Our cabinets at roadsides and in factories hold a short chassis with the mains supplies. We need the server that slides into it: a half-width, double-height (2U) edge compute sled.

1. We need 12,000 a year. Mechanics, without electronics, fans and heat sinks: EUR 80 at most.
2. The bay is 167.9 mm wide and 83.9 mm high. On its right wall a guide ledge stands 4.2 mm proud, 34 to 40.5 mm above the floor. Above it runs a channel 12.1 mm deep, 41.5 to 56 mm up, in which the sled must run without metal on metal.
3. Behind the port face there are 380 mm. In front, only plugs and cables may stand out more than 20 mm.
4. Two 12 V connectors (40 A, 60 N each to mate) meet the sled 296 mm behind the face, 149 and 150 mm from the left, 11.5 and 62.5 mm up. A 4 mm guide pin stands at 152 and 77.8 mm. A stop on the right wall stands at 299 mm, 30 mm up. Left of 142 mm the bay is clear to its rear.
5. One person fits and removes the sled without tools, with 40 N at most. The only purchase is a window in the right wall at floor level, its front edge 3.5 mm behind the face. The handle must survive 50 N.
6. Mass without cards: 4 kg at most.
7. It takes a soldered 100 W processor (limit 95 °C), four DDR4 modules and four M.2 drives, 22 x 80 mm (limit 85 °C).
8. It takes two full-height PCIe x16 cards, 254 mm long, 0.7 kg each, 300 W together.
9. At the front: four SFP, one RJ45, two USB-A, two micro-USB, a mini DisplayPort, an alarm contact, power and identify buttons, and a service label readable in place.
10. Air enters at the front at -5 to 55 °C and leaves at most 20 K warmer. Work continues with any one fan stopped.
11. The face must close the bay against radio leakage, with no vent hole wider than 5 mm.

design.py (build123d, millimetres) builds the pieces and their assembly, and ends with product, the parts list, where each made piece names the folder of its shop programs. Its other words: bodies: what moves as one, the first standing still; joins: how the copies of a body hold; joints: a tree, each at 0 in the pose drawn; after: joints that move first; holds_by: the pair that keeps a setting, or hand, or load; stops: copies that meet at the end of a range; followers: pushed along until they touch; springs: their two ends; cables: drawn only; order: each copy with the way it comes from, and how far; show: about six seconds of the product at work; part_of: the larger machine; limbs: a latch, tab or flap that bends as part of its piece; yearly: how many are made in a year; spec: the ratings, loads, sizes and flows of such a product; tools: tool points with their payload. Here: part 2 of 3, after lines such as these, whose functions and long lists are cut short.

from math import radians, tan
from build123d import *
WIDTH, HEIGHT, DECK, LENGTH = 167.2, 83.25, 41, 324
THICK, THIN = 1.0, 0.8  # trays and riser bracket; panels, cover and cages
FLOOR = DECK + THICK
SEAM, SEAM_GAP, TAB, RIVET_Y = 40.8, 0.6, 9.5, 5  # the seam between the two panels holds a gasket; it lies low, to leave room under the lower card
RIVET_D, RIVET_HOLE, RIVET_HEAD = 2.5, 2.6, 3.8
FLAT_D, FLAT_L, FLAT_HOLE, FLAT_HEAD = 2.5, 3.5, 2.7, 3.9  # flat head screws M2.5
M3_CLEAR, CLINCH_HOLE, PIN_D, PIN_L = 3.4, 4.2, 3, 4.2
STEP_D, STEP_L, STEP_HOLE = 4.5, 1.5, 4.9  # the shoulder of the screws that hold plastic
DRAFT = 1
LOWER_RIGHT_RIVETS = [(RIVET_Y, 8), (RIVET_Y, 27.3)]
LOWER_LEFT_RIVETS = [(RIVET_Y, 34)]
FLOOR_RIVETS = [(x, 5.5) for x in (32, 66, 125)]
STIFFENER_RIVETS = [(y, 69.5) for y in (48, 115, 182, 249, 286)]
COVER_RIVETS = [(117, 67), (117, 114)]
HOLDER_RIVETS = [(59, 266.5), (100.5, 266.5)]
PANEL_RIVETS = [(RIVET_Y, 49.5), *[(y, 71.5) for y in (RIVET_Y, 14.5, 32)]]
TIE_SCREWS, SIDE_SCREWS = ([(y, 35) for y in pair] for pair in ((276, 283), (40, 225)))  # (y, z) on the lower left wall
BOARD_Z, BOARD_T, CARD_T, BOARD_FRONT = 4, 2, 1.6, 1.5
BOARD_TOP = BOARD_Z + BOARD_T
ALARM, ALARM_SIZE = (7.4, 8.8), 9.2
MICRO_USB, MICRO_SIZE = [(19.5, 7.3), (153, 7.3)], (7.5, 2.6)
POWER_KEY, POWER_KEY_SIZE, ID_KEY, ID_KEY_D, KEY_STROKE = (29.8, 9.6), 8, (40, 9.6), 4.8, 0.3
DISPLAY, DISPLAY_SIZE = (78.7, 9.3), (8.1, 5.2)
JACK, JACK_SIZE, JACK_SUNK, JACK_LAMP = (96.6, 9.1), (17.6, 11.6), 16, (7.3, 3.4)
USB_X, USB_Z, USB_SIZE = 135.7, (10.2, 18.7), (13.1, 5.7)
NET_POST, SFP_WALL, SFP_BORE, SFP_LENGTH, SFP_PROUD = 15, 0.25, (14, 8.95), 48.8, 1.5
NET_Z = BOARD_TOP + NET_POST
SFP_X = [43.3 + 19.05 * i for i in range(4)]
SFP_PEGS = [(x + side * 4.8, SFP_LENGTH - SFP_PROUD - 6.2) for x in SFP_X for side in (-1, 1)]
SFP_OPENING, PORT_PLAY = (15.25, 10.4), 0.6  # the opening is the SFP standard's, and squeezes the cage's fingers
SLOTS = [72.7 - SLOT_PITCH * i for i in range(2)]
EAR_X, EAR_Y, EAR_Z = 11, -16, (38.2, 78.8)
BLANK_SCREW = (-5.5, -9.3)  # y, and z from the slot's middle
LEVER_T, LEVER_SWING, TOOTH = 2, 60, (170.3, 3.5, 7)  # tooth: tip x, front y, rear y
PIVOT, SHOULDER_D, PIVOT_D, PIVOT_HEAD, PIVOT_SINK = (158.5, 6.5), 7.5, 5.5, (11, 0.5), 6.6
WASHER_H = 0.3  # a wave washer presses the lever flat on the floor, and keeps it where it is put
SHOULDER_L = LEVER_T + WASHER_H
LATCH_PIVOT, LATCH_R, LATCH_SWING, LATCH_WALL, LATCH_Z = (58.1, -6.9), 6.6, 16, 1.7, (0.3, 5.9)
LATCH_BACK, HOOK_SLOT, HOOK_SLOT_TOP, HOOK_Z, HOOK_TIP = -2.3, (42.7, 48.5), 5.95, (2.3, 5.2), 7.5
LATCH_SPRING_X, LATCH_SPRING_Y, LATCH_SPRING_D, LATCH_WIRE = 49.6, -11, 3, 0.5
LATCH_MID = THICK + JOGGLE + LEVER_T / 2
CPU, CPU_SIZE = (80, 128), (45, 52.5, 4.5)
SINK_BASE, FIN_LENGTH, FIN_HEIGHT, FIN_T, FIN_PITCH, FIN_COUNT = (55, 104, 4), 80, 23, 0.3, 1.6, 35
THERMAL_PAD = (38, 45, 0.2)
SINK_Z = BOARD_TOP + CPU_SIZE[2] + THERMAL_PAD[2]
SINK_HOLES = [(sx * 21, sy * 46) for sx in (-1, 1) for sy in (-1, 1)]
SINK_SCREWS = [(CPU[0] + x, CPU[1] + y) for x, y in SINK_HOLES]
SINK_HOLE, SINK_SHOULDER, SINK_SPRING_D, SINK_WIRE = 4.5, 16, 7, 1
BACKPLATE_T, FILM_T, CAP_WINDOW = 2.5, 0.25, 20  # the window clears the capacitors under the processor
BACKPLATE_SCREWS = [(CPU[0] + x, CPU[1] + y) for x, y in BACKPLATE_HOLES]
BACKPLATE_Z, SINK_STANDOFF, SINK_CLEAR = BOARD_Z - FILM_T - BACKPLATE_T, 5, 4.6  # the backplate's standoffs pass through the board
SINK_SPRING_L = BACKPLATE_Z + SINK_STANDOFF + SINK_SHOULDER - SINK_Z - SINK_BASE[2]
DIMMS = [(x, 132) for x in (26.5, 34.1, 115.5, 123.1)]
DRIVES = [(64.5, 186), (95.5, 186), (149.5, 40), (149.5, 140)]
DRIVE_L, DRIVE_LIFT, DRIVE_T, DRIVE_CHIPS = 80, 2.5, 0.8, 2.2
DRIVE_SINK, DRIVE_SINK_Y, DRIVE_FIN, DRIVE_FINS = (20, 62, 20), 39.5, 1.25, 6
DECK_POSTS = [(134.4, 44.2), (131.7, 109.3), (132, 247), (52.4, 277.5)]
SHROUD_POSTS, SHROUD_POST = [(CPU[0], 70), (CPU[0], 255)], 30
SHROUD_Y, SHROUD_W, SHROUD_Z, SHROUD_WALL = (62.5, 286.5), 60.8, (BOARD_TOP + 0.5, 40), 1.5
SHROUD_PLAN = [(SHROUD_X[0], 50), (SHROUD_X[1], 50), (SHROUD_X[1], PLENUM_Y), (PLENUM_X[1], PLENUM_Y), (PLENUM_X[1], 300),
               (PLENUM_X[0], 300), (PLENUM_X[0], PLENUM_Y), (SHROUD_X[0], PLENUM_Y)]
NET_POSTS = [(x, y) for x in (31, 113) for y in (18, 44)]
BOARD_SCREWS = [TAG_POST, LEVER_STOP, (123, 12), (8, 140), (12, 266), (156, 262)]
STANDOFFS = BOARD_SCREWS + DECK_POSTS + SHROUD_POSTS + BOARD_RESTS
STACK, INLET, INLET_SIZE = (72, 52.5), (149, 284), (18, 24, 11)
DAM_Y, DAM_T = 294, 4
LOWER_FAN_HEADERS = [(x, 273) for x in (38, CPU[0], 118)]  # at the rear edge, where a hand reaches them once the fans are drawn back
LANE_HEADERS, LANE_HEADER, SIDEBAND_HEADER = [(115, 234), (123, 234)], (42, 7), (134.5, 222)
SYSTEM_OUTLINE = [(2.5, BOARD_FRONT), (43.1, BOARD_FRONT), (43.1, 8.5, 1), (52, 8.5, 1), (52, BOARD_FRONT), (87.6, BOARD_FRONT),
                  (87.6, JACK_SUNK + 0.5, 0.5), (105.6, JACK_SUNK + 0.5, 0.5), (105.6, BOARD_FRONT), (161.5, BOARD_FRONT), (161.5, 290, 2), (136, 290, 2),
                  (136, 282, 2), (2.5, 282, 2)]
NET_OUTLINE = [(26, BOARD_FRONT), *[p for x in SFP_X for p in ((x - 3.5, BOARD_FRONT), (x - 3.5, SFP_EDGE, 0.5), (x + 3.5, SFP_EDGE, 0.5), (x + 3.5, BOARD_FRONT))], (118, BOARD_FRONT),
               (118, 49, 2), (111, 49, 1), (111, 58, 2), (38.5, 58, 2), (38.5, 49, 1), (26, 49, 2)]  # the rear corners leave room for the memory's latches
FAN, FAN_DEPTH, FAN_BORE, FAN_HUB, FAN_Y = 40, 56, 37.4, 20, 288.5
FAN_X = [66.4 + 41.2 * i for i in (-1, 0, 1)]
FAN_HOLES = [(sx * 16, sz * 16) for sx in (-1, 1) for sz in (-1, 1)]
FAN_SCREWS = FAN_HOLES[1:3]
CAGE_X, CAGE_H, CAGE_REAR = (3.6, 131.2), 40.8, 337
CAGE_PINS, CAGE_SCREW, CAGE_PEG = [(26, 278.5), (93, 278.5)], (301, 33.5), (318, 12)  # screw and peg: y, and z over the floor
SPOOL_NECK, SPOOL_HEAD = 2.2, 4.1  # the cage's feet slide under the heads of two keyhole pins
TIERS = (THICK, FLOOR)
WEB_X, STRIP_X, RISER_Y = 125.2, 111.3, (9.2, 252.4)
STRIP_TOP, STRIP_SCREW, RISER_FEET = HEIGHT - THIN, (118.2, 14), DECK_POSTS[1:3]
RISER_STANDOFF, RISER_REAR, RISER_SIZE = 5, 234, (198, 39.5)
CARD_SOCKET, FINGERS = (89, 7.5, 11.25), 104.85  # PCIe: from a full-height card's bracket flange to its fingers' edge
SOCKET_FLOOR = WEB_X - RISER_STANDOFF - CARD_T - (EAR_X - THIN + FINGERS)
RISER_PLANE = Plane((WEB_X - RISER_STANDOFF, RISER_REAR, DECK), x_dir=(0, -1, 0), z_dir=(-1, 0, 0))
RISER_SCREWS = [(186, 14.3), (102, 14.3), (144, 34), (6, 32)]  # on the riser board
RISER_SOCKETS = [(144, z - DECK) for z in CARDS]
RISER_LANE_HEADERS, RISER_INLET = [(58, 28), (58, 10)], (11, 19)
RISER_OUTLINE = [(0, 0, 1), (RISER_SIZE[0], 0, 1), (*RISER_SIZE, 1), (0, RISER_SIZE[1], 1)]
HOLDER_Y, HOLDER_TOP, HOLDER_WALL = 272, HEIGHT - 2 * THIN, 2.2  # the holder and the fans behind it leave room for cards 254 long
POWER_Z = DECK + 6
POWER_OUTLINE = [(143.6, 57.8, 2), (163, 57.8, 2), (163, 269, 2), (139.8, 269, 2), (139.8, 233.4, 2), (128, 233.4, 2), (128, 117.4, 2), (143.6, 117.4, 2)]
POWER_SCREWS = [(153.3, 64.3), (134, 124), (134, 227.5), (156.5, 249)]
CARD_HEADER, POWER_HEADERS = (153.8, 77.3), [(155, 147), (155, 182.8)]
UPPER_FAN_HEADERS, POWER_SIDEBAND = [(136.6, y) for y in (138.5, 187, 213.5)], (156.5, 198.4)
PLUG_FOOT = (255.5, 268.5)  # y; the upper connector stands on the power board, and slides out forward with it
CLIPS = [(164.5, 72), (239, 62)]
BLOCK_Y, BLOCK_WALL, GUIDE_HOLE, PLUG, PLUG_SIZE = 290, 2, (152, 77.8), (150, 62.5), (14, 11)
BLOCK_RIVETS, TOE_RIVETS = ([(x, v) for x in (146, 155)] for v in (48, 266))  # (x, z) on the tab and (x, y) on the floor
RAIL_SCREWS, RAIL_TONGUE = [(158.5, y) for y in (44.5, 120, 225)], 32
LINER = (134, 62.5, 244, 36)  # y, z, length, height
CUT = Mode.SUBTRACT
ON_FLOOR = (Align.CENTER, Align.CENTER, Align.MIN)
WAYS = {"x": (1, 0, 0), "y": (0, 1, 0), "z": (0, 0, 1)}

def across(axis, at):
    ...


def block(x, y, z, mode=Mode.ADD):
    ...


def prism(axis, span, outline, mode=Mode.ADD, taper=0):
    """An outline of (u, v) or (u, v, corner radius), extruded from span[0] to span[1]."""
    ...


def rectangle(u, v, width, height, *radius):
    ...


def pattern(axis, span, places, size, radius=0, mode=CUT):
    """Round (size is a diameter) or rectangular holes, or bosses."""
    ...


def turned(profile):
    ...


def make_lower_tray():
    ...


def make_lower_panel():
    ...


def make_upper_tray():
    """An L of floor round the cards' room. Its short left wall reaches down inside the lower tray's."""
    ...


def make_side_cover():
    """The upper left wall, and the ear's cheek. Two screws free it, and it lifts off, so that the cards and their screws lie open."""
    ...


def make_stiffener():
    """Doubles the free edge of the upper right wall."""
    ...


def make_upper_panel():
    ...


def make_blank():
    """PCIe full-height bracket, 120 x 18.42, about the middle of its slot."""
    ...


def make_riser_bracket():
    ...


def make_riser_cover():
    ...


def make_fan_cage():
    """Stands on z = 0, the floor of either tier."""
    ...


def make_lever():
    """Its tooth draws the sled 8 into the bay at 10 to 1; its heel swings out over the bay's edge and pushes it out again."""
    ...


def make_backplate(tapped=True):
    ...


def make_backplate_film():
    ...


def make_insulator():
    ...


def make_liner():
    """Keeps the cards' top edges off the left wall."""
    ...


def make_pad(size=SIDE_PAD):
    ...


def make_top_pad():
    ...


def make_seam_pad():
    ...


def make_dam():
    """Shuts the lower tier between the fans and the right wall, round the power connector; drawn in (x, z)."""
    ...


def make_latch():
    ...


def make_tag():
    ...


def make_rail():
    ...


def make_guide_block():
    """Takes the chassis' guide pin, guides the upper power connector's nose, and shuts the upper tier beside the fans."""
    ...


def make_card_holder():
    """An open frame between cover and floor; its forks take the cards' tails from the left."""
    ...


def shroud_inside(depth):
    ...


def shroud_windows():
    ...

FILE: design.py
def make_shroud():
    """A tunnel over the heat sink, which opens into a plenum, so that any two of the lower fans cool the processor."""
    (low, top), seat, w = SHROUD_Z, BOARD_TOP + SHROUD_POST, SHROUD_WALL
    with BuildPart() as shroud:
        prism("z", SHROUD_Z, SHROUD_PLAN, taper=DRAFT)
        fillet(shroud.edges().group_by(Axis.Z)[-1], w)
        extrude(shroud_inside(w), top - w - low, taper=DRAFT, mode=CUT)
        prism("z", SHROUD_Z, rectangle(CPU[0], sum(SHROUD_Y) / 2, WIDTH, SHROUD_Y[1] - SHROUD_Y[0]), Mode.INTERSECT, 3 * DRAFT)
        add(shroud_windows(), mode=CUT)
        with Locations(*[(x, y, seat) for x, y in SHROUD_POSTS]):
            Cone(4.8, 5, top - seat, align=ON_FLOOR)
        with Locations(*[(x, y, seat + w) for x, y in SHROUD_POSTS]):
            Cone(3.4, 3.5, top - seat - w, align=ON_FLOOR, mode=CUT)
        pattern("z", (seat, seat + w), SHROUD_POSTS, M3_CLEAR)
        pattern("z", (top - w, top), [DECK_POSTS[3]], 8)
    return shroud.part


# Heat sink, springs and pivot
def make_sink_base():
    with BuildPart() as base:
        Box(*SINK_BASE, align=ON_FLOOR)
        pattern("z", (0, SINK_BASE[2]), SINK_HOLES, SINK_HOLE)
    return base.part

def make_fin_stack():
    with BuildPart() as fins:
        Box((FIN_COUNT - 1) * FIN_PITCH + FIN_T, FIN_LENGTH, FIN_HEIGHT, align=ON_FLOOR)
        with Locations((0, 0, FIN_HEIGHT / 2)), GridLocations(FIN_PITCH, 0, FIN_COUNT - 1, 1):
            Box(FIN_PITCH - FIN_T, FIN_LENGTH, FIN_HEIGHT - 2 * FIN_T, mode=CUT)
    return fins.part


def drive_sink_section():
    (width, _, height), base = DRIVE_SINK, 2
    pitch = (width - DRIVE_FIN) / (DRIVE_FINS - 1)
    gaps = [DRIVE_FIN - width / 2 + i * pitch for i in range(DRIVE_FINS - 1)]
    return [(width / 2, height), (width / 2, 0), (-width / 2, 0), (-width / 2, height),
            *[p for x in gaps for p in ((x, height), (x, base), (x + pitch - DRIVE_FIN, base), (x + pitch - DRIVE_FIN, height))]]


def make_drive_sink():
    with BuildPart() as sink:
        prism("y", (-DRIVE_SINK[1] / 2, DRIVE_SINK[1] / 2), drive_sink_section())
    return sink.part


def make_spring(outer, wire, length):
    """The room that a fitted coil takes."""
    with BuildPart() as spring:
        Cylinder(outer / 2, length, align=ON_FLOOR)
        Hole(outer / 2 - wire)
    return spring.part


def make_sink_spring():
    return make_spring(SINK_SPRING_D, SINK_WIRE, SINK_SPRING_L)


def make_latch_spring():
    return make_spring(LATCH_SPRING_D, LATCH_WIRE, LATCH_BACK - LATCH_SPRING_Y)


def make_pivot():
    """Shoulder rivet, its tail set into the floor's countersink."""
    r, sink, top = PIVOT_D / 2, PIVOT_SINK / 2, THICK + SHOULDER_L
    with BuildPart() as pivot:
        turned([(0, 0), (sink, 0), (r, sink - r), (r, THICK), (SHOULDER_D / 2, THICK), (SHOULDER_D / 2, top),
                (PIVOT_HEAD[0] / 2, top), (PIVOT_HEAD[0] / 2, top + PIVOT_HEAD[1]), (0, top + PIVOT_HEAD[1])])
    return pivot.part


# Bare boards
def board(outline, t, screw_holes, *others):
    """others: (places, diameter)."""
    with BuildPart() as laminate:
        prism("z", (0, t), outline)
        for places, d in ((screw_holes, 3.2), *others):
            pattern("z", (0, t), places, d)
    return laminate.part


SYSTEM_HOLES = DECK_POSTS + SHROUD_POSTS + BOARD_SCREWS + NET_POSTS


def make_system_board():
    return board(SYSTEM_OUTLINE, BOARD_T, SYSTEM_HOLES, (SINK_SCREWS, SINK_CLEAR))


def make_network_board():
    return board(NET_OUTLINE, CARD_T, NET_POSTS, (SFP_PEGS, 1.55))


def make_riser_board():
    return board(RISER_OUTLINE, CARD_T, RISER_SCREWS, ([(RISER_INLET[0] - 5.8, RISER_INLET[1])], 3))


def make_power_board():
    return board(POWER_OUTLINE, CARD_T, POWER_SCREWS)


# Bought fasteners
def make_screw(d, length, head, height):
    """Cross-recessed pan or wafer head."""
    with BuildPart() as screw:
        Cylinder(head / 2, height, align=ON_FLOOR)
        fillet(screw.edges().sort_by(Axis.Z)[-1], height / 2)
        pattern("z", (-length, 0), [(0, 0)], d, mode=Mode.ADD)
        for size in ((d, d / 5), (d / 5, d)):
            pattern("z", (height / 2, height), [(0, 0)], size)
    return screw.part


def make_step_screw():
    """Its shoulder seats on steel, so that the plastic under the head is held and not crushed."""
    with BuildPart() as screw:
        add(make_screw(3, STEP_L + 4, 7, 1.5))
        pattern("z", (-STEP_L, 0), [(0, 0)], STEP_D, mode=Mode.ADD)
    return screw.part


def make_flat_screw():
    with BuildPart() as screw:
        turned([(0, 0), (FLAT_HEAD / 2, 0), (FLAT_D / 2, -0.7), (FLAT_D / 2, -FLAT_L), (0, -FLAT_L)])
        for size in ((2.2, 0.5), (0.5, 2.2)):
            pattern("z", (-0.7, 0), [(0, 0)], size)
    return screw.part


def make_thumb_screw(length, cap, height):
    with BuildPart() as screw:
        turned([(0, -length), (1.5, -length), (1.5, 0), (2.8, 0), (2.8, 1.5), (cap / 2, 1.5), (cap / 2, height - 0.6), (cap / 2 - 0.6, height), (0, height)])
        with Locations((0, 0, 2.5)), PolarLocations(cap / 2 + 0.15, 12):
            Cylinder(0.45, height, align=ON_FLOOR, mode=CUT)
    return screw.part


def make_sink_screw():
    with BuildPart() as screw:
        turned([(0, -4.5), (1.5, -4.5), (1.5, 0), (2, 0), (2, SINK_SHOULDER), (3.75, SINK_SHOULDER), (3.75, SINK_SHOULDER + 3), (0, SINK_SHOULDER + 3)])
        with BuildSketch(Plane.XY.offset(SINK_SHOULDER + 1)):
            RegularPolygon(1.25, 6, major_radius=False)
        extrude(amount=2, mode=CUT)
    return screw.part


def make_rivet(grip):
    """Countersunk semi-tubular rivet, as set."""
    r, head = RIVET_D / 2, RIVET_HEAD / 2
    with BuildPart() as rivet:
        turned([(0, 0), (head, 0), (r, r - head), (r, -grip), (head, -grip), (head - 0.3, -grip - 0.6), (0.9, -grip - 0.6), (0.8, 0.5 - grip), (0, 0.5 - grip)])
    return rivet.part


def make_latch_pin():
    with BuildPart() as pin:
        Cylinder(PIN_D / 2, 5)
        Cylinder(PIN_D / 2 + 0.045, LEVER_T)  # the knurl, which grips the lever
    return pin.part

def make_washer():
    """Wave washer, drawn flat at its working height."""
    with BuildPart() as washer:
        Cylinder(PIVOT_HEAD[0] / 2, WASHER_H, align=ON_FLOOR)
        Hole(SHOULDER_D / 2 + 0.1)
    return washer.part


def make_standoff(length, outer=CLINCH_HOLE, thread=3):  # without the hexagon head that clinches
    with BuildPart() as standoff:
        Cylinder(outer / 2, length, align=ON_FLOOR)
        Hole(thread / 2)
    return standoff.part


def make_thin_standoff():
    with BuildPart() as standoff:
        Cylinder(CLINCH_HOLE / 2, 3, align=ON_FLOOR)
        Cylinder(CLINCH_HOLE / 2 + 0.045, THIN, align=ON_FLOOR)  # the hexagon head that clinches
        Hole(1.5)
    return standoff.part


def make_pin():
    with BuildPart() as pin:
        Cylinder(PIN_D / 2, PIN_L, align=ON_FLOOR)
        chamfer(pin.edges().sort_by(Axis.Z)[-1], 0.5)
        Cylinder(PIN_D / 2 + 0.045, THIN, align=ON_FLOOR)  # the knurled ring that clinches
    return pin.part


def make_spool():
    base, neck, head, throat = CLINCH_HOLE / 2 + 0.045, SPOOL_NECK / 2, SPOOL_HEAD / 2, THICK + THIN + 0.25
    with BuildPart() as spool:
        turned([(0, 0), (base, 0), (base, THICK), (neck, THICK), (neck, throat), (head, throat + 0.2), (head, throat + 0.7), (0, throat + 0.7)])
    return spool.part


def make_post(length, stud=5):
    with BuildPart() as post:
        with BuildSketch():
            RegularPolygon(2.75, 6, major_radius=False)
        extrude(amount=length)
        pattern("z", (length - 6, length), [(0, 0)], 3)
        pattern("z", (-stud, 0) if stud else (0, 6), [(0, 0)], 3, mode=Mode.ADD if stud else CUT)
    return post.part

# Bought units. The front ports lie about their own middle on the face.
def make_alarm_socket():
    half = ALARM_SIZE / 2
    with BuildPart() as socket:
        block((-half, half), (-4, BOARD_FRONT - 0.2), (-half, half))
        block((-half, half), (0, 9), (BOARD_TOP - ALARM[1], half))
        pattern("y", (-4, -1), [(0, 0)], (5.4, 5.4))
    return socket.part


def make_alarm_contact():
    with BuildPart() as contact:
        pattern("y", (-3.5, -1), [(0, 0)], 1.6, mode=Mode.ADD)
        pattern("y", (-3.5, -2), [(0, 0)], 0.7)
    return contact.part


def shell(size, depth, bevel, tongue, tongue_z, z=0):
    """A connector's mouth with its tongue; the lower corners are bevelled."""
    w, h = size[0] / 2 - 0.3, size[1] / 2 - 0.3
    prism("y", (0, depth), [(-w, z + h), (-w, z + bevel - h), (bevel - w, z - h), (w - bevel, z - h), (w, z + bevel - h), (w, z + h)], CUT)
    pattern("y", (0.8, depth), [(0, z + tongue_z)], tongue, mode=Mode.ADD)


def make_micro_usb():
    """Micro-USB B, 6.9 x 1.9."""
    with BuildPart() as socket:
        pattern("y", (0, 6), [(0, 0)], MICRO_SIZE, 0.4, Mode.ADD)
        shell(MICRO_SIZE, 4, 0.7, (5, 0.6), 0.4)
    return socket.part


def make_display_socket():
    """Mini DisplayPort, 7.5 x 4.6."""
    with BuildPart() as socket:
        pattern("y", (0, 12), [(0, 0)], DISPLAY_SIZE, 0.4, Mode.ADD)
        block((-3.5, 3.5), (2, 12), (BOARD_TOP - DISPLAY[1], 0))
        shell(DISPLAY_SIZE, 7, 1.3, (5.4, 1.6), 0.4)
    return socket.part


def make_usb_stack():
    """Two USB A, 12.5 x 5.1; z from the sled's underside."""
    with BuildPart() as socket:
        block((-7, 7), (BOARD_FRONT, 17.5), (BOARD_TOP, USB_Z[1] + 3.3))
        pattern("y", (0, BOARD_FRONT), [(0, z) for z in USB_Z], USB_SIZE, 0.4, Mode.ADD)
        for z in USB_Z:
            shell(USB_SIZE, 9, 0.1, (11, 1.8), 1, z)
    return socket.part


def make_jack():
    """Low RJ45 jack, 11.9 x 6.8, sunk into the board, latch upward."""
    (w, h), low, catch = JACK_SIZE, -4.6, 2.4
    with BuildPart() as jack:
        block((-w / 2, w / 2), (0, JACK_SUNK), (-h / 2, h / 2))
        block((-w / 2, w / 2), (0, 25), (BOARD_TOP - JACK[1], h / 2))
        block((-5.95, 5.95), (0, catch + 6.4), (low, low + 6.8), CUT)
        block((-3.15, 3.15), (0, catch + 8.8), (low, low + 8.3), CUT)
        block((-2.03, 2.03), (0, catch), (low, low + 9.8), CUT)
        block((-3.15, 3.15), (catch, catch + 8.8), (low, low + 9.8), CUT)
        pattern("y", (0, 2), [(side * JACK_LAMP[0], JACK_LAMP[1]) for side in (-1, 1)], (1.6, 2.6))
    return jack.part


def make_jack_lamp():
    with BuildPart() as lamp:
        block((-0.8, 0.8), (0, 2), (-1.3, 1.3))
    return lamp.part


def make_switch():
    with BuildPart() as switch:
        block((-3.5, 3.5), (2.5, 8.5), (BOARD_TOP - POWER_KEY[1], 3.5))
        pattern("y", (2.5, 5 + KEY_STROKE), [(0, 0)], 3.1)
    return switch.part


def make_key(size):
    with BuildPart() as key:
        pattern("y", (-0.8, 1), [(0, 0)], size, 0.4, Mode.ADD)
        chamfer(key.faces().sort_by(Axis.Y)[0].edges(), 0.25)
        pattern("y", (1, 5), [(0, 0)], 3, mode=Mode.ADD)
    return key.part


def make_sfp_cage():
    """SFP cage, 14 x 8.95 x 48.8, with its connector; the mouth at y = 0, the board at z = 0."""
    (w, h), t = SFP_BORE, SFP_WALL
    with BuildPart() as cage:
        block((-w / 2 - t, w / 2 + t), (0, SFP_LENGTH + t), (0, h + 2 * t))
        pattern("y", (0.3, 2.8), [(x, h / 2 + t) for x in (-4.5, -1.5, 1.5, 4.5)], (2.4, SFP_OPENING[1]), mode=Mode.ADD)  # shielding fingers, as squeezed
        pattern("y", (0.3, 2.8), [(0, h / 2 + t + z) for z in (-2.8, 0, 2.8)], (SFP_OPENING[0], 2.2), mode=Mode.ADD)
        block((-w / 2, w / 2), (0, SFP_LENGTH), (t, h + t), CUT)
        block((-2.8, 2.8), (-0.8, 0.3), (0, t))  # the lip of the latch tongue
        block((-1.5, 1.5), (3.2, 6), (0, t), CUT)
        block((-5.6, 5.6), (38.4, 47.6), (0, 5.4))
        block((-4.7, 4.7), (38.4, 44.4), (2.1, 3.4), CUT)
    return cage.part


def make_header(length, width, height, pocket, floor=2):
    """An upright board connector, its length along x, with one or more pockets (columns, rows, length, width)."""
    columns, rows, *size = pocket
    with BuildPart() as header:
        Box(length, width, height, align=ON_FLOOR)
        with Locations((0, 0, floor)), GridLocations(3, 3, columns, rows):
            Box(*size, height, align=ON_FLOOR, mode=CUT)
    return header.part


def make_stack_plug():
    with BuildPart() as plug:
        block((-14, 14), (-2.5, 2.5), (0, NET_POST - 7))
        block((-12, 12), (-1, 1), (0, NET_POST - 2.5))
    return plug.part


def make_inlet():
    with BuildPart() as inlet:
        Box(*INLET_SIZE, align=ON_FLOOR)
        pattern("y", (3, 12), [(x, 4) for x in (-4, 4)], (6, 2))
        pattern("y", (6, 12), [(0, 8.5)], (14, 2))  # the sense and bus pins are short
    return inlet.part


def make_plug():
    w, h = PLUG_SIZE
    with BuildPart() as plug:
        block((-w / 2, w / 2), (PLUG_FOOT[0], 296), (-h / 2, h / 2))
        block((-w / 2, w / 2), PLUG_FOOT, (POWER_Z + CARD_T - PLUG[1], 0))
        for x, depth, size in ((-4, 11.5, (2, 7)), (0, 10, (2, 7)), (4, 7, (1.5, 4))):  # earth makes first, then 12 V, then sense
            pattern("y", (296 - depth, 296), [(x, 0)], size)
    return plug.part


def make_processor():
    with BuildPart() as chip:
        Box(*CPU_SIZE[:2], 2, align=ON_FLOOR)
        prism("z", (2, CPU_SIZE[2]), rectangle(0, 0, CPU_SIZE[0] - 5, CPU_SIZE[1] - 5, 2))
    return chip.part


def make_dimm_socket():
    with BuildPart() as socket:
        block((-3.25, 3.25), (-71, 71), (0, 5.5))
        pattern("z", (0, 20), [(0, y) for y in (-67.5, 67.5)], (6.5, 7), mode=Mode.ADD)
        block((-0.75, 0.75), (-66.8, 66.8), (2, 20), CUT)
        pattern("z", (16, 18), [(0, y) for y in (-66.8, 66.8)], (1.5, 1.2), mode=Mode.ADD)  # the latches' noses
    return socket.part


def make_dimm():
    """DDR4 DIMM, 133.35 x 31.25."""
    with BuildPart() as dimm:
        Box(1.4, 133.35, 31.25, align=ON_FLOOR)
        pattern("x", (-1, 1), [(y, 15.4) for y in (-66.675, 66.675)], (4, 3))
        pattern("x", (-1.8, 1.8), [(13.5 * i, 18) for i in range(-4, 5)], (10, 12), mode=Mode.ADD)
    return dimm.part


def make_drive_socket():
    with BuildPart() as socket:
        block((-11, 11), (-4, 3.5), (0, 4.2))
        block((-10, 10), (0, 3.5), (DRIVE_LIFT, DRIVE_LIFT + DRIVE_T), CUT)
    return socket.part


def make_drive():
    """M.2 card, 22 x 80."""
    with BuildPart() as drive:
        block((-9.9, 9.9), (0, 4), (0, DRIVE_T))
        block((-11, 11), (4, DRIVE_L), (0, DRIVE_T))
        pattern("z", (0, DRIVE_T), [(0, DRIVE_L)], 3.5)
        pattern("z", (DRIVE_T, DRIVE_CHIPS), [(0, y) for y in (17, 40, 62)], (15, 17), mode=Mode.ADD)
    return drive.part


def make_fan():
    """The inlet at y = 0."""
    with BuildPart() as fan:
        for span in ((0, 30), (FAN_DEPTH - 4, FAN_DEPTH)):
            pattern("y", span, [(0, 0)], (FAN, FAN), 2.5, Mode.ADD)
        pattern("y", (0, FAN_DEPTH), [(0, 0)], FAN - 0.2, mode=Mode.ADD)
        pattern("z", (FAN / 2 - 2, FAN / 2), [(-12.5, 14), (12.5, 14)], (2, 20))
        pattern("y", (0, FAN_DEPTH), [(0, 0)], FAN_BORE)
        pattern("y", (28, FAN_DEPTH), [(0, 0)], FAN_HUB, mode=Mode.ADD)
        for vane in ((1, FAN_BORE + 1), (FAN_BORE + 1, 1)):
            pattern("y", (28, FAN_DEPTH), [(0, 0)], vane, mode=Mode.ADD)
        pattern("y", (28, 40), [(0, 0)], 3.06)
        pattern("y", (0, 6), FAN_HOLES, 3)
    return fan.part


def make_rotor():
    with BuildPart() as rotor:
        with Locations(Plane.XZ.offset(-14)), PolarLocations(14, 5):
            Box(10, 0.8, 20, rotation=(30, 0, 0))
        pattern("y", (2, 27.5), [(0, 0)], FAN_BORE - 1, mode=Mode.INTERSECT)
        pattern("y", (2, 27.5), [(0, 0)], FAN_HUB + 1, mode=Mode.ADD)
        pattern("y", (27, 40), [(0, 0)], 3, mode=Mode.ADD)
    return rotor.part


def make_clip():
    with BuildPart() as clip:
        prism("y", (-4, 4), [(0, -7), (15, -7, 4), (15, 7, 4), (5, 7), (5, 5.5), (13.5, 5.5, 2.5), (13.5, -5.5, 2.5), (1.5, -5.5), (1.5, 7), (0, 7)])
    return clip.part


def make_edging():
    with BuildPart() as edging:
        pattern("z", (0, 26), [(0, -1)], (THICK + 1.6, 4), 0.7, Mode.ADD)
        block((-THICK / 2, THICK / 2), (-3, 0), (0, 26), CUT)
    return edging.part


def make_thermal_pad():
    with BuildPart() as pad:
        Box(*THERMAL_PAD, align=ON_FLOOR)
    return pad.part


def seat(axis, at, place, outward=1):
    """Where a fastener's head lies on a face."""
    return Location(Plane(across(axis, at).from_local_coords(place), z_dir=Vector(WAYS[axis]) * outward))


def on_face(place):
    return Pos(place[0], 0, place[1])


def at_level(z, places, piece, turn=0):
    return [Pos(x, y, z) * Rot(Z=turn) * piece for x, y in places]


def on_riser(z, places, piece):
    return [Location(RISER_PLANE) * copy for copy in at_level(z, places, piece)]


RIVETS = {"lower right": [seat("x", WIDTH, p) for p in LOWER_RIGHT_RIVETS], "lower left": [seat("x", 0, p, -1) for p in LOWER_LEFT_RIVETS],
          "floor": [seat("z", 0, p, -1) for p in FLOOR_RIVETS], "stiffener": [seat("x", WIDTH, p) for p in STIFFENER_RIVETS],
          "cover": [seat("z", HEIGHT, p) for p in COVER_RIVETS], "panel": [seat("x", WIDTH, p) for p in PANEL_RIVETS]}
SCREWS = {"under posts": [seat("z", BOARD_Z, p, -1) for p in NET_POSTS], "network": [seat("z", NET_Z + CARD_T, p) for p in NET_POSTS],
          "system": [seat("z", BOARD_TOP, p) for p in BOARD_SCREWS], "shroud": [seat("z", BOARD_TOP + SHROUD_POST + SHROUD_WALL, p) for p in SHROUD_POSTS],
          **{f"fans {tier + 1}": [seat("y", FAN_Y - THIN, (x + u, z + CAGE_H / 2 + v), -1) for x in FAN_X for u, v in FAN_SCREWS] for tier, z in enumerate(TIERS)},
          "riser": [Location(RISER_PLANE) * Pos(*p, CARD_T) for p in RISER_SCREWS]}
FLAT_SCREWS = {"backplate": [seat("z", 0, p, -1) for p in BACKPLATE_SCREWS], "tie": [seat("x", 0, p, -1) for p in TIE_SCREWS],
               "strip": [seat("z", STRIP_TOP, STRIP_SCREW)], "side": [seat("x", 0, p, -1) for p in SIDE_SCREWS]}
FANS = [Pos(x, FAN_Y, z + CAGE_H / 2) for z in TIERS for x in FAN_X]
DRIVE_ENDS = [(x, y + DRIVE_L) for x, y in DRIVES]
POWER_TOP = POWER_Z + CARD_T

if __name__ == "__main__":
    screw, rivet, fan, rotor, blank, cage = make_screw(3, 5, 5.6, 2.4), make_rivet(THICK + THIN), make_fan(), make_rotor(), make_blank(), make_fan_cage()
    small_header, lane_header = make_header(12.5, 6, 6, (1, 1, 10.5, 4)), make_header(*LANE_HEADER, 9, (1, 1, 39, 5))
    six_way, spool, pad = make_header(10, 7.4, 10, (3, 2, 2.5, 2.5)), make_spool(), make_pad()
    assembly = Compound(children=[
        Location() * make_lower_tray(),  # Lower tray-1
        Location() * make_lower_panel(),  # Lower panel-1
        Location() * make_upper_tray(),  # Upper tray-1
        Location() * make_side_cover(),  # Side cover-1
        Location() * make_stiffener(),  # Stiffener-1
        Location() * make_upper_panel(),  # Upper panel-1
        *[Pos(Z=z) * blank for z in SLOTS],  # Slot blank
        Location() * make_riser_bracket(),  # Riser bracket-1
        Location() * make_riser_cover(),  # Riser cover-1
        *[Pos(Z=z) * cage for z in TIERS],  # Fan cage
        Location() * make_lever(),  # Ejector lever-1
        Pos(*PIVOT) * make_pivot(),  # Pivot rivet-1
        Pos(*PIVOT, THICK + LEVER_T) * make_washer(),  # Wave washer-1
        Location() * make_latch(),  # Latch-1
        seat("y", LATCH_SPRING_Y, (LATCH_SPRING_X, LATCH_MID)) * make_latch_spring(),  # Latch spring-1
        Pos(*LATCH_PIVOT, LATCH_MID) * make_latch_pin(),  # Latch pin-1
        Location() * make_tag(),  # Information tag-1
        Location() * make_rail(),  # Side rail-1
        Location() * make_guide_block(),  # Guide block-1
        Location() * make_card_holder(),  # Card holder-1
        Location() * make_shroud(),  # Air shroud-1
        Pos(69.5, 10.5, HEIGHT) * make_top_pad(),  # Top shielding pad-1
        *[Location(across("x", x)) * Pos(y, z) * pad for x, y, z in ((WIDTH, 8, 18.4), (WIDTH, 16.5, 59))],  # Side shielding pad
        Pos(93, 3.3, SEAM - SEAM_GAP) * make_seam_pad(),  # Seam shielding pad-1
        Location(across("y", DAM_Y)) * make_dam(),  # Air dam-1
        Pos(Z=THICK) * make_insulator(),  # Insulator-1
        Location(across("x", THICK)) * Pos(*LINER[:2]) * make_liner(),  # Wall liner-1
        Pos(Z=BOARD_Z) * make_system_board(),  # System board-1
        Pos(Z=NET_Z) * make_network_board(),  # Network board-1
        Location(RISER_PLANE) * make_riser_board(),  # Riser board-1
        Pos(Z=POWER_Z) * make_power_board(),  # Power board-1
        Pos(*CPU, BOARD_TOP) * make_processor(),  # Processor-1
        Pos(*CPU, BOARD_Z - FILM_T) * make_backplate_film(),  # Backplate film-1
        Pos(*CPU, BACKPLATE_Z) * make_backplate(),  # Backplate-1
        *at_level(BACKPLATE_Z, SINK_SCREWS, make_standoff(SINK_STANDOFF)),  # Backplate standoff
        Pos(*CPU, BOARD_TOP + CPU_SIZE[2]) * make_thermal_pad(),  # Thermal pad-1
        Pos(*CPU, SINK_Z) * make_sink_base(),  # Heat sink base-1
        Pos(*CPU, SINK_Z + SINK_BASE[2]) * make_fin_stack(),  # Heat sink fins-1
        *at_level(SINK_Z + SINK_BASE[2], SINK_SCREWS, make_sink_spring()),  # Sink spring
        *at_level(BACKPLATE_Z + SINK_STANDOFF, SINK_SCREWS, make_sink_screw()),  # Sink screw
        *at_level(BOARD_TOP, DIMMS, make_dimm_socket()),  # Memory socket
        *at_level(BOARD_TOP + 2, DIMMS, make_dimm()),  # Memory module
        *at_level(BOARD_TOP, DRIVES, make_drive_socket()),  # Drive socket
        *at_level(BOARD_TOP + DRIVE_LIFT, DRIVES, make_drive()),  # Drive
        *at_level(BOARD_TOP + DRIVE_LIFT + DRIVE_CHIPS, [(x, y + DRIVE_SINK_Y) for x, y in DRIVES], make_drive_sink()),  # Drive heat sink
        *at_level(BOARD_TOP, DRIVE_ENDS, make_standoff(DRIVE_LIFT, 5, 2)),  # Drive nut
        *at_level(BOARD_TOP + DRIVE_LIFT + DRIVE_T, DRIVE_ENDS, make_screw(2, 3, 4, 1.6)),  # Drive screw, nylon patch
        on_face(ALARM) * make_alarm_socket(),  # Alarm socket-1
        *[on_face(ALARM) * Pos(x, 0, z) * make_alarm_contact() for x in (-1, 1) for z in (-1, 1)],  # Alarm contact
        *[on_face(place) * make_micro_usb() for place in MICRO_USB],  # Micro USB socket
        on_face(POWER_KEY) * make_switch(),  # Power switch-1
        on_face(POWER_KEY) * make_key((POWER_KEY_SIZE, POWER_KEY_SIZE)),  # Power button-1
        on_face(ID_KEY) * make_switch(),  # Identify switch-1
        on_face(ID_KEY) * make_key(ID_KEY_D),  # Identify button-1
        on_face(DISPLAY) * make_display_socket(),  # Display socket-1
        on_face(JACK) * make_jack(),  # Management jack-1

        on_face(JACK) * Pos(-JACK_LAMP[0], 0, JACK_LAMP[1]) * make_jack_lamp(),  # Link LED-1
        on_face(JACK) * Pos(JACK_LAMP[0], 0, JACK_LAMP[1]) * make_jack_lamp(),  # Activity LED-1
        Pos(USB_X) * make_usb_stack(),  # USB socket-1
        *at_level(NET_Z + CARD_T, [(x, -SFP_PROUD) for x in SFP_X], make_sfp_cage()),  # SFP cage
        Pos(*STACK, BOARD_TOP) * make_stack_plug(),  # Stacking plug-1
        Pos(*STACK, NET_Z) * Rot(X=180) * make_header(28, 5, 7, (1, 1, 24.2, 2.2)),  # Stacking socket-1
        Pos(*INLET, BOARD_TOP) * make_inlet(),  # Lower power connector-1
        on_face(PLUG) * make_plug(),  # Upper power connector-1
        *at_level(BOARD_TOP, LOWER_FAN_HEADERS, small_header, 90),  # Fan header
        *at_level(POWER_TOP, UPPER_FAN_HEADERS, small_header, 90),  # Fan header
        *at_level(BOARD_TOP, [SIDEBAND_HEADER], small_header, 90),  # Sideband header
        *at_level(POWER_TOP, [POWER_SIDEBAND], small_header, 90),  # Sideband header
        *at_level(BOARD_TOP, LANE_HEADERS, lane_header, 90),  # Lane header
        *on_riser(CARD_T, RISER_LANE_HEADERS, lane_header),  # Lane header

        *at_level(POWER_TOP, POWER_HEADERS, six_way),  # Power header
        *on_riser(CARD_T + 3.7, [RISER_INLET], Rot(Y=-90) * Rot(Z=90) * make_header(12.6, 7.4, 10.4, (3, 2, 2.5, 2.5))),  # Riser power header
        Pos(*CARD_HEADER, POWER_TOP) * make_header(13, 7.4, 10, (4, 2, 2.5, 2.5)),  # Card power header-1
        *on_riser(CARD_T, RISER_SOCKETS, make_header(*CARD_SOCKET, (1, 1, 84.9, 1.8), SOCKET_FLOOR)),  # Card socket
        *[place * fan for place in FANS],  # Fan
        *[place * rotor for place in FANS],  # Fan rotor
        *[Pos(WEB_X, y, z) * make_clip() for y, z in CLIPS],  # Cable clip
        Pos(WEB_X - THICK / 2, RISER_Y[1], 47) * make_edging(),  # Edge guard-1
        *at_level(0, STANDOFFS, make_standoff(BOARD_Z)),  # Board standoff
        *at_level(DECK, POWER_SCREWS, make_standoff(POWER_Z - DECK)),  # Power board standoff
        *on_riser(-RISER_STANDOFF, RISER_SCREWS, make_standoff(RISER_STANDOFF)),  # Riser standoff
        *[seat("z", FLOOR, place, -1) * make_standoff(4) for place in RAIL_SCREWS],  # Rail standoff
        *[seat("x", CAGE_X[1], (CAGE_SCREW[0], z + CAGE_SCREW[1]), -1) * make_thin_standoff() for z in TIERS],  # Cage standoff
        *[seat("x", CAGE_X[0] + THIN, (CAGE_PEG[0], z + CAGE_PEG[1]), -1) * make_pin() for z in TIERS],  # Cage peg
        *[Pos(x, y, z - THICK) * spool for z in TIERS for x, y in CAGE_PINS],  # Keyhole pin
        *at_level(BOARD_TOP, DECK_POSTS, make_post(DECK - BOARD_TOP)),  # Deck post
        *at_level(BOARD_TOP, SHROUD_POSTS, make_post(SHROUD_POST)),  # Shroud post
        *at_level(BOARD_TOP, NET_POSTS, make_post(NET_POST, 0)),  # Network post
        *[place * rivet for places in RIVETS.values() for place in places],  # Rivet
        *at_level(HEIGHT - THIN, HOLDER_RIVETS, make_rivet(THIN + HOLDER_WALL)),  # Long rivet
        *[seat("y", BLOCK_Y + THICK, place) * make_rivet(THICK + BLOCK_WALL) for place in BLOCK_RIVETS],  # Long rivet
        *[seat("z", DECK, place, -1) * make_rivet(THICK + BLOCK_WALL) for place in TOE_RIVETS],  # Long rivet
        *[place * screw for places in SCREWS.values() for place in places],  # Screw, nylon patch
        *[seat("z", FLOOR + under, place) * make_screw(3, 6, 6, 1) for place, under in zip(DECK_POSTS, (0, THICK, THICK))],  # Deck screw
        *at_level(FLOOR + STEP_L, [*RAIL_SCREWS, DECK_POSTS[3]], make_step_screw()),  # Shoulder screw
        *[seat("x", EAR_X - 2 * THIN, (BLANK_SCREW[0], z + BLANK_SCREW[1]), -1) * make_screw(3, 3, 5.6, 2.4) for z in SLOTS],  # Blank screw, nylon patch
        *[place * make_flat_screw() for places in FLAT_SCREWS.values() for place in places],  # Flush screw
        *[seat("x", CAGE_X[1] + THICK, (CAGE_SCREW[0], z + CAGE_SCREW[1])) * make_thumb_screw(4, 7.5, 8.5) for z in TIERS],  # Cage thumb screw
        *at_level(POWER_TOP, POWER_SCREWS, make_thumb_screw(5, 8, 5)),  # Board thumb screw
    ])


# The product
def made(folder, material, finish, **more):
    return {"folder": folder, "material": material, "finish": finish, **more}


def bought(name, material, finish, grams, *along_z, **more):
    """Threads: (male, diameter, from z, to z)."""
    listed = [{"male": male, "d": d, "pitch": {2: 0.4, 2.5: 0.45, 3: 0.5}[d], "from": [0, 0, a], "to": [0, 0, b]} for male, d, a, b in along_z]
    return {"bought": name, "material": material, "finish": finish, "grams": grams, **({"threads": listed} if listed else {}), **more}


def copies(name, last, first=1):
    return [f"{name}-{i}" for i in range(first, last + 1)]


def members(name, table, key):
    before = sum(len(table[k]) for k in list(table)[:list(table).index(key)])
    return copies(name, before + len(table[key]), before + 1)


def rivets(key):
    return members("Rivet", RIVETS, key)


def screws(key):
    return members("Screw, nylon patch", SCREWS, key)


def flush(key):
    return members("Flush screw", FLAT_SCREWS, key)


def put(names, way=None, travel=60):
    return {"put": [names] if isinstance(names, str) else names, **({"from": way, "travel": travel} if way else {})}


def group(name, *steps):
    return {"group": name, "steps": list(steps)}


def joined(names, to, how):
    return [[name, to, how] for name in names]


def cable(d, finish, *points):
    """Its ends are (point, direction); between them it passes plain points."""
    stops = [Vector(points[0][0]), *map(Vector, points[1:-1]), Vector(points[-1][0])]
    ways = [points[0][1], *[tuple((c - a).normalized()) for a, c in zip(stops, stops[2:])], points[-1][1]]
    return {"d": d, "finish": finish, "through": [["sled", list(p), list(w)] for p, w in zip(stops, ways)]}


UP, DOWN, LEFT, RIGHT, FRONT, REAR = (0, 0, 1), (0, 0, -1), (-1, 0, 0), (1, 0, 0), (0, -1, 0), (0, 1, 0)
STEEL, PLASTIC, BRIGHT, BLACK = "galvanised steel DX51D", "PC-ABS V0", "zinc steel", "black plastic"
FAN_NAME, JACK_NAME = "fan 40 x 56 12 V 18 W 30 CFM 900 Pa, PWM, M3 inserts", "RJ45 jack, shielded, mid-mount, with magnetics and two LEDs"
ALARM_NAME, POWER_NAME, ID_NAME = "4-way dry contact socket", "lit right-angle tactile switch, square cap, 1.6 N", "lit right-angle tactile switch, round cap, 1.6 N"
LEADS = [("red plastic", -0.7), ("black rubber", 0.7)]
ON_SYSTEM_BOARD = ["Processor-1", *copies("Memory socket", 4), *copies("Drive socket", 4), *copies("Drive nut", 4), *copies("Micro USB socket", 2), "Display socket-1", "USB socket-1",
                   "Stacking plug-1", "Lower power connector-1", *copies("Fan header", 3), "Sideband header-1", *copies("Lane header", 2)]
UNITS = [["Alarm socket-1", *copies("Alarm contact", 4)], ["Power switch-1", "Power button-1"], ["Identify switch-1", "Identify button-1"], ["Management jack-1", "Link LED-1", "Activity LED-1"]]
ON_POWER_BOARD = [*copies("Fan header", 6, 4), "Sideband header-2", *copies("Power header", 2), "Card power header-1", "Upper power connector-1"]
ON_RISER_BOARD = [*copies("Card socket", 2), *copies("Lane header", 4, 3), "Riser power header-1"]


def riser_end(place, back, height):
    """A cable comes along the riser board from the rear, out of the cards' way."""
    return tuple(RISER_PLANE.from_local_coords((place[0] - back, place[1], CARD_T + height))), FRONT


def fan_lead(i, side):
    return (FAN_X[i % 3] + 16, FAN_Y, TIERS[i // 3] + CAGE_H / 2 + 12.5 + side), FRONT


def fan_module(tier):
    fans = [put([f"Fan-{i}", f"Fan rotor-{i}"], REAR) for i in range(3 * tier - 2, 3 * tier + 1)]
    return [group(f"fans {tier}", put(f"Fan cage-{tier}"), put([f"Cage standoff-{tier}", f"Cage peg-{tier}"], RIGHT, 10), *fans, put(screws(f"fans {tier}"), FRONT, 20)),
            put(f"@fans {tier}", REAR, 75), put(f"Cage thumb screw-{tier}", RIGHT, 10)]


product = {
    "name": "2U half-width edge compute sled",
    "yearly": 12000,
    "part_of": "edge server chassis",
    "pieces": {
        "Lower tray": made("lower_tray", STEEL, BRIGHT),
        "Lower panel": made("lower_panel", STEEL, BRIGHT),
        "Upper tray": made("upper_tray", STEEL, BRIGHT),
        "Side cover": made("side_cover", STEEL, BRIGHT),
        "Stiffener": made("stiffener", STEEL, BRIGHT),
        "Upper panel": made("upper_panel", STEEL, BRIGHT),
        "Slot blank": made("blank", STEEL, BRIGHT),
        "Riser bracket": made("riser_bracket", STEEL, BRIGHT),
        "Riser cover": made("riser_cover", STEEL, BRIGHT),
        "Fan cage": made("fan_cage", STEEL, BRIGHT),
        "Ejector lever": made("lever", "stainless steel 420", "stainless steel"),
        "Pivot rivet": made("pivot", "cold-heading steel C10C", BRIGHT, set=True),
        "Latch": made("latch", PLASTIC, "#3f8fd8 plastic"),
        "Latch spring": made("latch_spring", "spring steel", "steel"),
        "Information tag": made("tag", PLASTIC, BLACK),
        "Side rail": made("rail", PLASTIC, "#b4b4bb plastic"),
        "Guide block": made("guide_block", PLASTIC, BLACK),
        "Card holder": made("card_holder", PLASTIC, BLACK),
        "Air shroud": made("shroud", PLASTIC, BLACK),
        # the three pads are cut from nickel-plated conductive foam with a conductive adhesive
        "Top shielding pad": made("top_pad", "foam", "#c4ab82 plastic"),
        "Side shielding pad": made("pad", "foam", "#c4ab82 plastic"),
        "Seam shielding pad": made("seam_pad", "foam", "#c4ab82 plastic"),
        "Air dam": made("dam", "foam", BLACK),
        "Insulator": made("insulator", "PC V0", BLACK),
        "Wall liner": made("liner", "PC V0", BLACK),
        "Backplate film": made("backplate_film", "PC V0", BLACK),
        "Backplate": made("backplate", STEEL, BRIGHT),
        "Heat sink base": made("sink_base", "copper", "copper"),
        "Heat sink fins": made("fin_stack", "copper", "copper"),
        "Sink spring": made("sink_spring", "spring steel", "steel"),
        "Drive heat sink": made("drive_sink", "aluminium 6063-T6", "aluminium"),
        # the four boards carry their supplies and the I2C management bus; the data lanes, the ports' signal pairs and the controller's own memory are left out
        "System board": made("system_board", "FR4", "green plastic"),
        "Network board": made("network_board", "FR4", "green plastic"),
        "Riser board": made("riser_board", "FR4", "green plastic"),
        "Power board": made("power_board", "FR4", "green plastic"),
        "Processor": bought("server processor, BGA 45 x 52.5, 100 W", "copper", "nickel", 45),
        "Thermal pad": bought("thermal pad 38 x 45 x 0.2, 8 W/mK", "silicone", "#8b8f94 plastic", 1),
        "Memory socket": bought("DDR4 DIMM socket, 288 pins, with end latches", "LCP", BLACK, 9),
        "Memory module": bought("DDR4 registered DIMM 32 GB, 1.2 V 4 W", "FR4", "#14532d plastic", 18),
        "Drive socket": bought("M.2 socket, key M, 4.2 high", "LCP", BLACK, 1),
        "Drive": bought("M.2 2280 NVMe drive, 3.3 V 6 W, -40 to 85 C", "FR4", "#1d2b24 plastic", 9),
        "Drive nut": bought("surface-mount spacer M2 x 2.5", "brass", "tin", 0.3, (False, 2, DRIVE_LIFT, 0)),
        "Drive screw, nylon patch": {"bought": "ISO7045 M2x3"},
        "Alarm socket": bought(ALARM_NAME, "LCP", "#8d9098 plastic", 1.5, inside=BLACK),
        "Alarm contact": bought(ALARM_NAME, "brass", "gold", 0.04),
        "Micro USB socket": bought("micro-USB B socket", "stainless steel", "#44464b plastic", 0.3, inside=BLACK),
        "Power switch": bought(POWER_NAME, "PA6", BLACK, 0.5),
        "Power button": bought(POWER_NAME, "PC", "#3b3d3f plastic", 0.2),
        "Identify switch": bought(ID_NAME, "PA6", BLACK, 0.5),
        "Identify button": bought(ID_NAME, "PC", "#3b3d3f plastic", 0.1),
        "Display socket": bought("mini DisplayPort socket", "stainless steel", "#2a2b2e plastic", 1.2, inside=BLACK),
        "Management jack": bought(JACK_NAME, "brass", "#2a2b2e plastic", 6, inside=BLACK),
        "Link LED": bought(JACK_NAME, "PC", "#19c02c plastic", 0.01),
        "Activity LED": bought(JACK_NAME, "PC", "#f0d018 plastic", 0.01),
        "USB socket": bought("stacked USB 3.0 A socket", "brass", "#2a2b2e plastic", 5, inside=BLACK),
        "SFP cage": bought("SFP28 cage with shielding fingers and connector", "nickel silver", "nickel", 6, inside=BLACK),
        "Stacking plug": bought("mezzanine plug, 60 ways, 0.8 pitch", "LCP", BLACK, 2),
        "Stacking socket": bought("mezzanine socket, 60 ways, 0.8 pitch", "LCP", BLACK, 1.5),
        # the chassis' halves of these two connectors float
        "Lower power connector": bought("right-angle blind-mate power and signal connector 12 V 40 A, earth first, short sense pins", "LCP", BLACK, 9),
        "Upper power connector": bought("raised right-angle blind-mate power connector 12 V 40 A, earth first, short sense pins", "LCP", "#2a2b2e plastic", 12),
        "Fan header": bought("latching header, 4 ways, 2.5 pitch, 3 A", "PA6", BLACK, 0.6),
        "Sideband header": bought("latching header, 6 ways, 1.5 pitch", "PA6", BLACK, 0.6),
        "Lane header": bought("PCIe cable connector, 124 ways, 0.6 pitch", "LCP", BLACK, 3),
        "Power header": bought("power header 2 x 3, 3.0 pitch, 8 A a pin", "LCP", BLACK, 1.3),
        "Riser power header": bought("right-angle power header 2 x 3, 3.0 pitch, 8 A a pin", "LCP", BLACK, 1.6),
        "Card power header": bought("power header 2 x 4, 3.0 pitch, 8 A a pin", "LCP", BLACK, 1.7),
        "Card socket": bought("PCIe x16 socket, 164 pins", "LCP", BLACK, 8),
        "Fan": bought(FAN_NAME, "PBT-GF30", BLACK, 70, threads=[{"male": False, "d": 3, "pitch": 0.5, "from": [x, 0, z], "to": [x, 6, z]} for x, z in FAN_HOLES]),
        "Fan rotor": bought(FAN_NAME, "PBT-GF30", BLACK, 25),
        "Cable clip": bought("self-adhesive cable clip 15 x 14 x 8", "PA6", "#6d6f74 plastic", 0.6),
        "Edge guard": bought("self-adhesive grommet edging for 1 mm sheet, 26 long", "PA6", BLACK, 0.2),
        "Board standoff": {"bought": "STANDOFF M3x4"},
        "Rail standoff": {"bought": "STANDOFF M3x4"},
        "Backplate standoff": {"bought": "STANDOFF M3x5"},
        "Cage standoff": bought("self-clinching standoff M3 x 3 for sheet from 0.63", BRIGHT, BRIGHT, 0.2, (False, 3, 3, 0)),
        "Power board standoff": {"bought": "STANDOFF M3x6"},
        "Riser standoff": {"bought": "STANDOFF M3x5"},
        "Cage peg": bought("self-clinching pilot pin 3 x 4.2, knurled, for sheet from 0.8", "stainless steel", "stainless steel", 0.2),
        "Keyhole pin": bought("self-clinching keyhole pin 4.2, knurled, for a plate of 0.8", "stainless steel", "stainless steel", 0.2),
        "Wave washer": bought("wave spring washer 7.7 x 11 x 0.15, 0.8 free, 30 N at 0.3", "stainless spring steel 301", "stainless steel", 0.06),
        "Deck post": bought("male-female hexagon standoff M3 x 35 + 5, thread lock on the stud", "brass", "nickel", 7.5, (True, 3, 0, -5), (False, 3, 35, 29)),
        "Shroud post": bought("male-female hexagon standoff M3 x 30 + 5, thread lock on the stud", "brass", "nickel", 6.5, (True, 3, 0, -5), (False, 3, 30, 24)),
        "Network post": bought("hexagon standoff M3 x 15", "brass", "nickel", 2.6, (False, 3, 0, 6), (False, 3, 15, 9)),
        "Rivet": bought("semi-tubular rivet 2.5 x 3, countersunk, steel, grips 1.8", BRIGHT, BRIGHT, 0.12, set=True),
        "Long rivet": bought("semi-tubular rivet 2.5 x 4.5, countersunk, steel, grips 3", BRIGHT, BRIGHT, 0.17, set=True),
        "Latch pin": bought("pin 3 x 5, knurled in the middle", "stainless steel", "stainless steel", 0.3),
        "Screw, nylon patch": {"bought": "ISO7045 M3x5"},
        "Blank screw, nylon patch": {"bought": "ISO7045 M3x3"},
        "Deck screw": bought("wafer head screw M3 x 6, cross recess, nylon patch", BRIGHT, BRIGHT, 0.5, (True, 3, 0, -6)),
        "Shoulder screw": bought("wafer head shoulder screw 4.5 x 1.5, M3 x 4, cross recess, nylon patch", BRIGHT, BRIGHT, 0.8, (True, 3, -STEP_L, -STEP_L - 4)),
        "Flush screw": bought("undercut flat head screw M2.5 x 3.5, cross recess, nylon patch", BRIGHT, BRIGHT, 0.2, (True, FLAT_D, -0.7, -FLAT_L)),
        "Sink screw": bought("shoulder screw 4 x 16, M3 x 4.5, nylon patch", BRIGHT, BRIGHT, 2.7, (True, 3, 0, -4.5)),
        "Cage thumb screw": bought("thumb screw M3 x 4 with plastic cap 7.5, nylon patch", BRIGHT, "#3f8fd8 plastic", 1, (True, 3, 0, -4)),
        "Board thumb screw": bought("thumb screw M3 x 5 with plastic cap 8, nylon patch", BRIGHT, BLACK, 0.9, (True, 3, 0, -5)),
    },
    "bodies": {"sled": ["Lower tray-1"], "lever": ["Ejector lever-1", "Latch pin-1"], "latch": ["Latch-1"], "tag": ["Information tag-1"],
               "power button": ["Power button-1"], "identify button": ["Identify button-1"], **{f"rotor {i}": [f"Fan rotor-{i}"] for i in range(1, 7)}},
    "joins": [
        # what is pressed is clinched: the sheet flows into a groove under the head
        *joined([*copies("Board standoff", len(STANDOFFS)), *copies("Keyhole pin", 2)], "Lower tray-1", "press"),
        *joined([*copies("Power board standoff", 4), *copies("Rail standoff", 3), *copies("Keyhole pin", 4, 3)], "Upper tray-1", "press"),
        *joined(copies("Riser standoff", 4), "Riser bracket-1", "press"),
        *joined(copies("Backplate standoff", 4), "Backplate-1", "press"),
        *[[f"Cage {name}-{i}", f"Fan cage-{i}", "press"] for name in ("standoff", "peg") for i in (1, 2)],
        *[[f"Drive heat sink-{i}", f"Drive-{i}", "glue"] for i in range(1, 5)],  # by a heat-conducting adhesive
        *joined(ON_SYSTEM_BOARD + [unit[0] for unit in UNITS], "System board-1", "solder"),
        *joined([*copies("SFP cage", 4), "Stacking socket-1"], "Network board-1", "solder"),
        *joined(ON_POWER_BOARD, "Power board-1", "solder"),
        *joined(ON_RISER_BOARD, "Riser board-1", "solder"),
        *joined([*copies("Cable clip", 2), "Edge guard-1"], "Riser bracket-1", "glue"),
        *[[f"Memory module-{i}", f"Memory socket-{i}", "snap"] for i in range(1, 5)],
        ["Latch pin-1", "Ejector lever-1", "press"], ["Pivot rivet-1", "Lower tray-1", "stake"], ["Heat sink fins-1", "Heat sink base-1", "solder"],
        ["Thermal pad-1", "Heat sink base-1", "glue"],  # it is only tacky, and the springs clamp it
        ["Insulator-1", "Lower tray-1", "glue"], ["Backplate film-1", "Backplate-1", "glue"], ["Top shielding pad-1", "Upper panel-1", "glue"],
        ["Seam shielding pad-1", "Lower panel-1", "glue"], ["Air dam-1", "Lower tray-1", "glue"],
        ["Wall liner-1", "Side cover-1", "glue"], ["Side shielding pad-1", "Lower tray-1", "glue"], ["Side shielding pad-2", "Upper tray-1", "glue"],
    ],
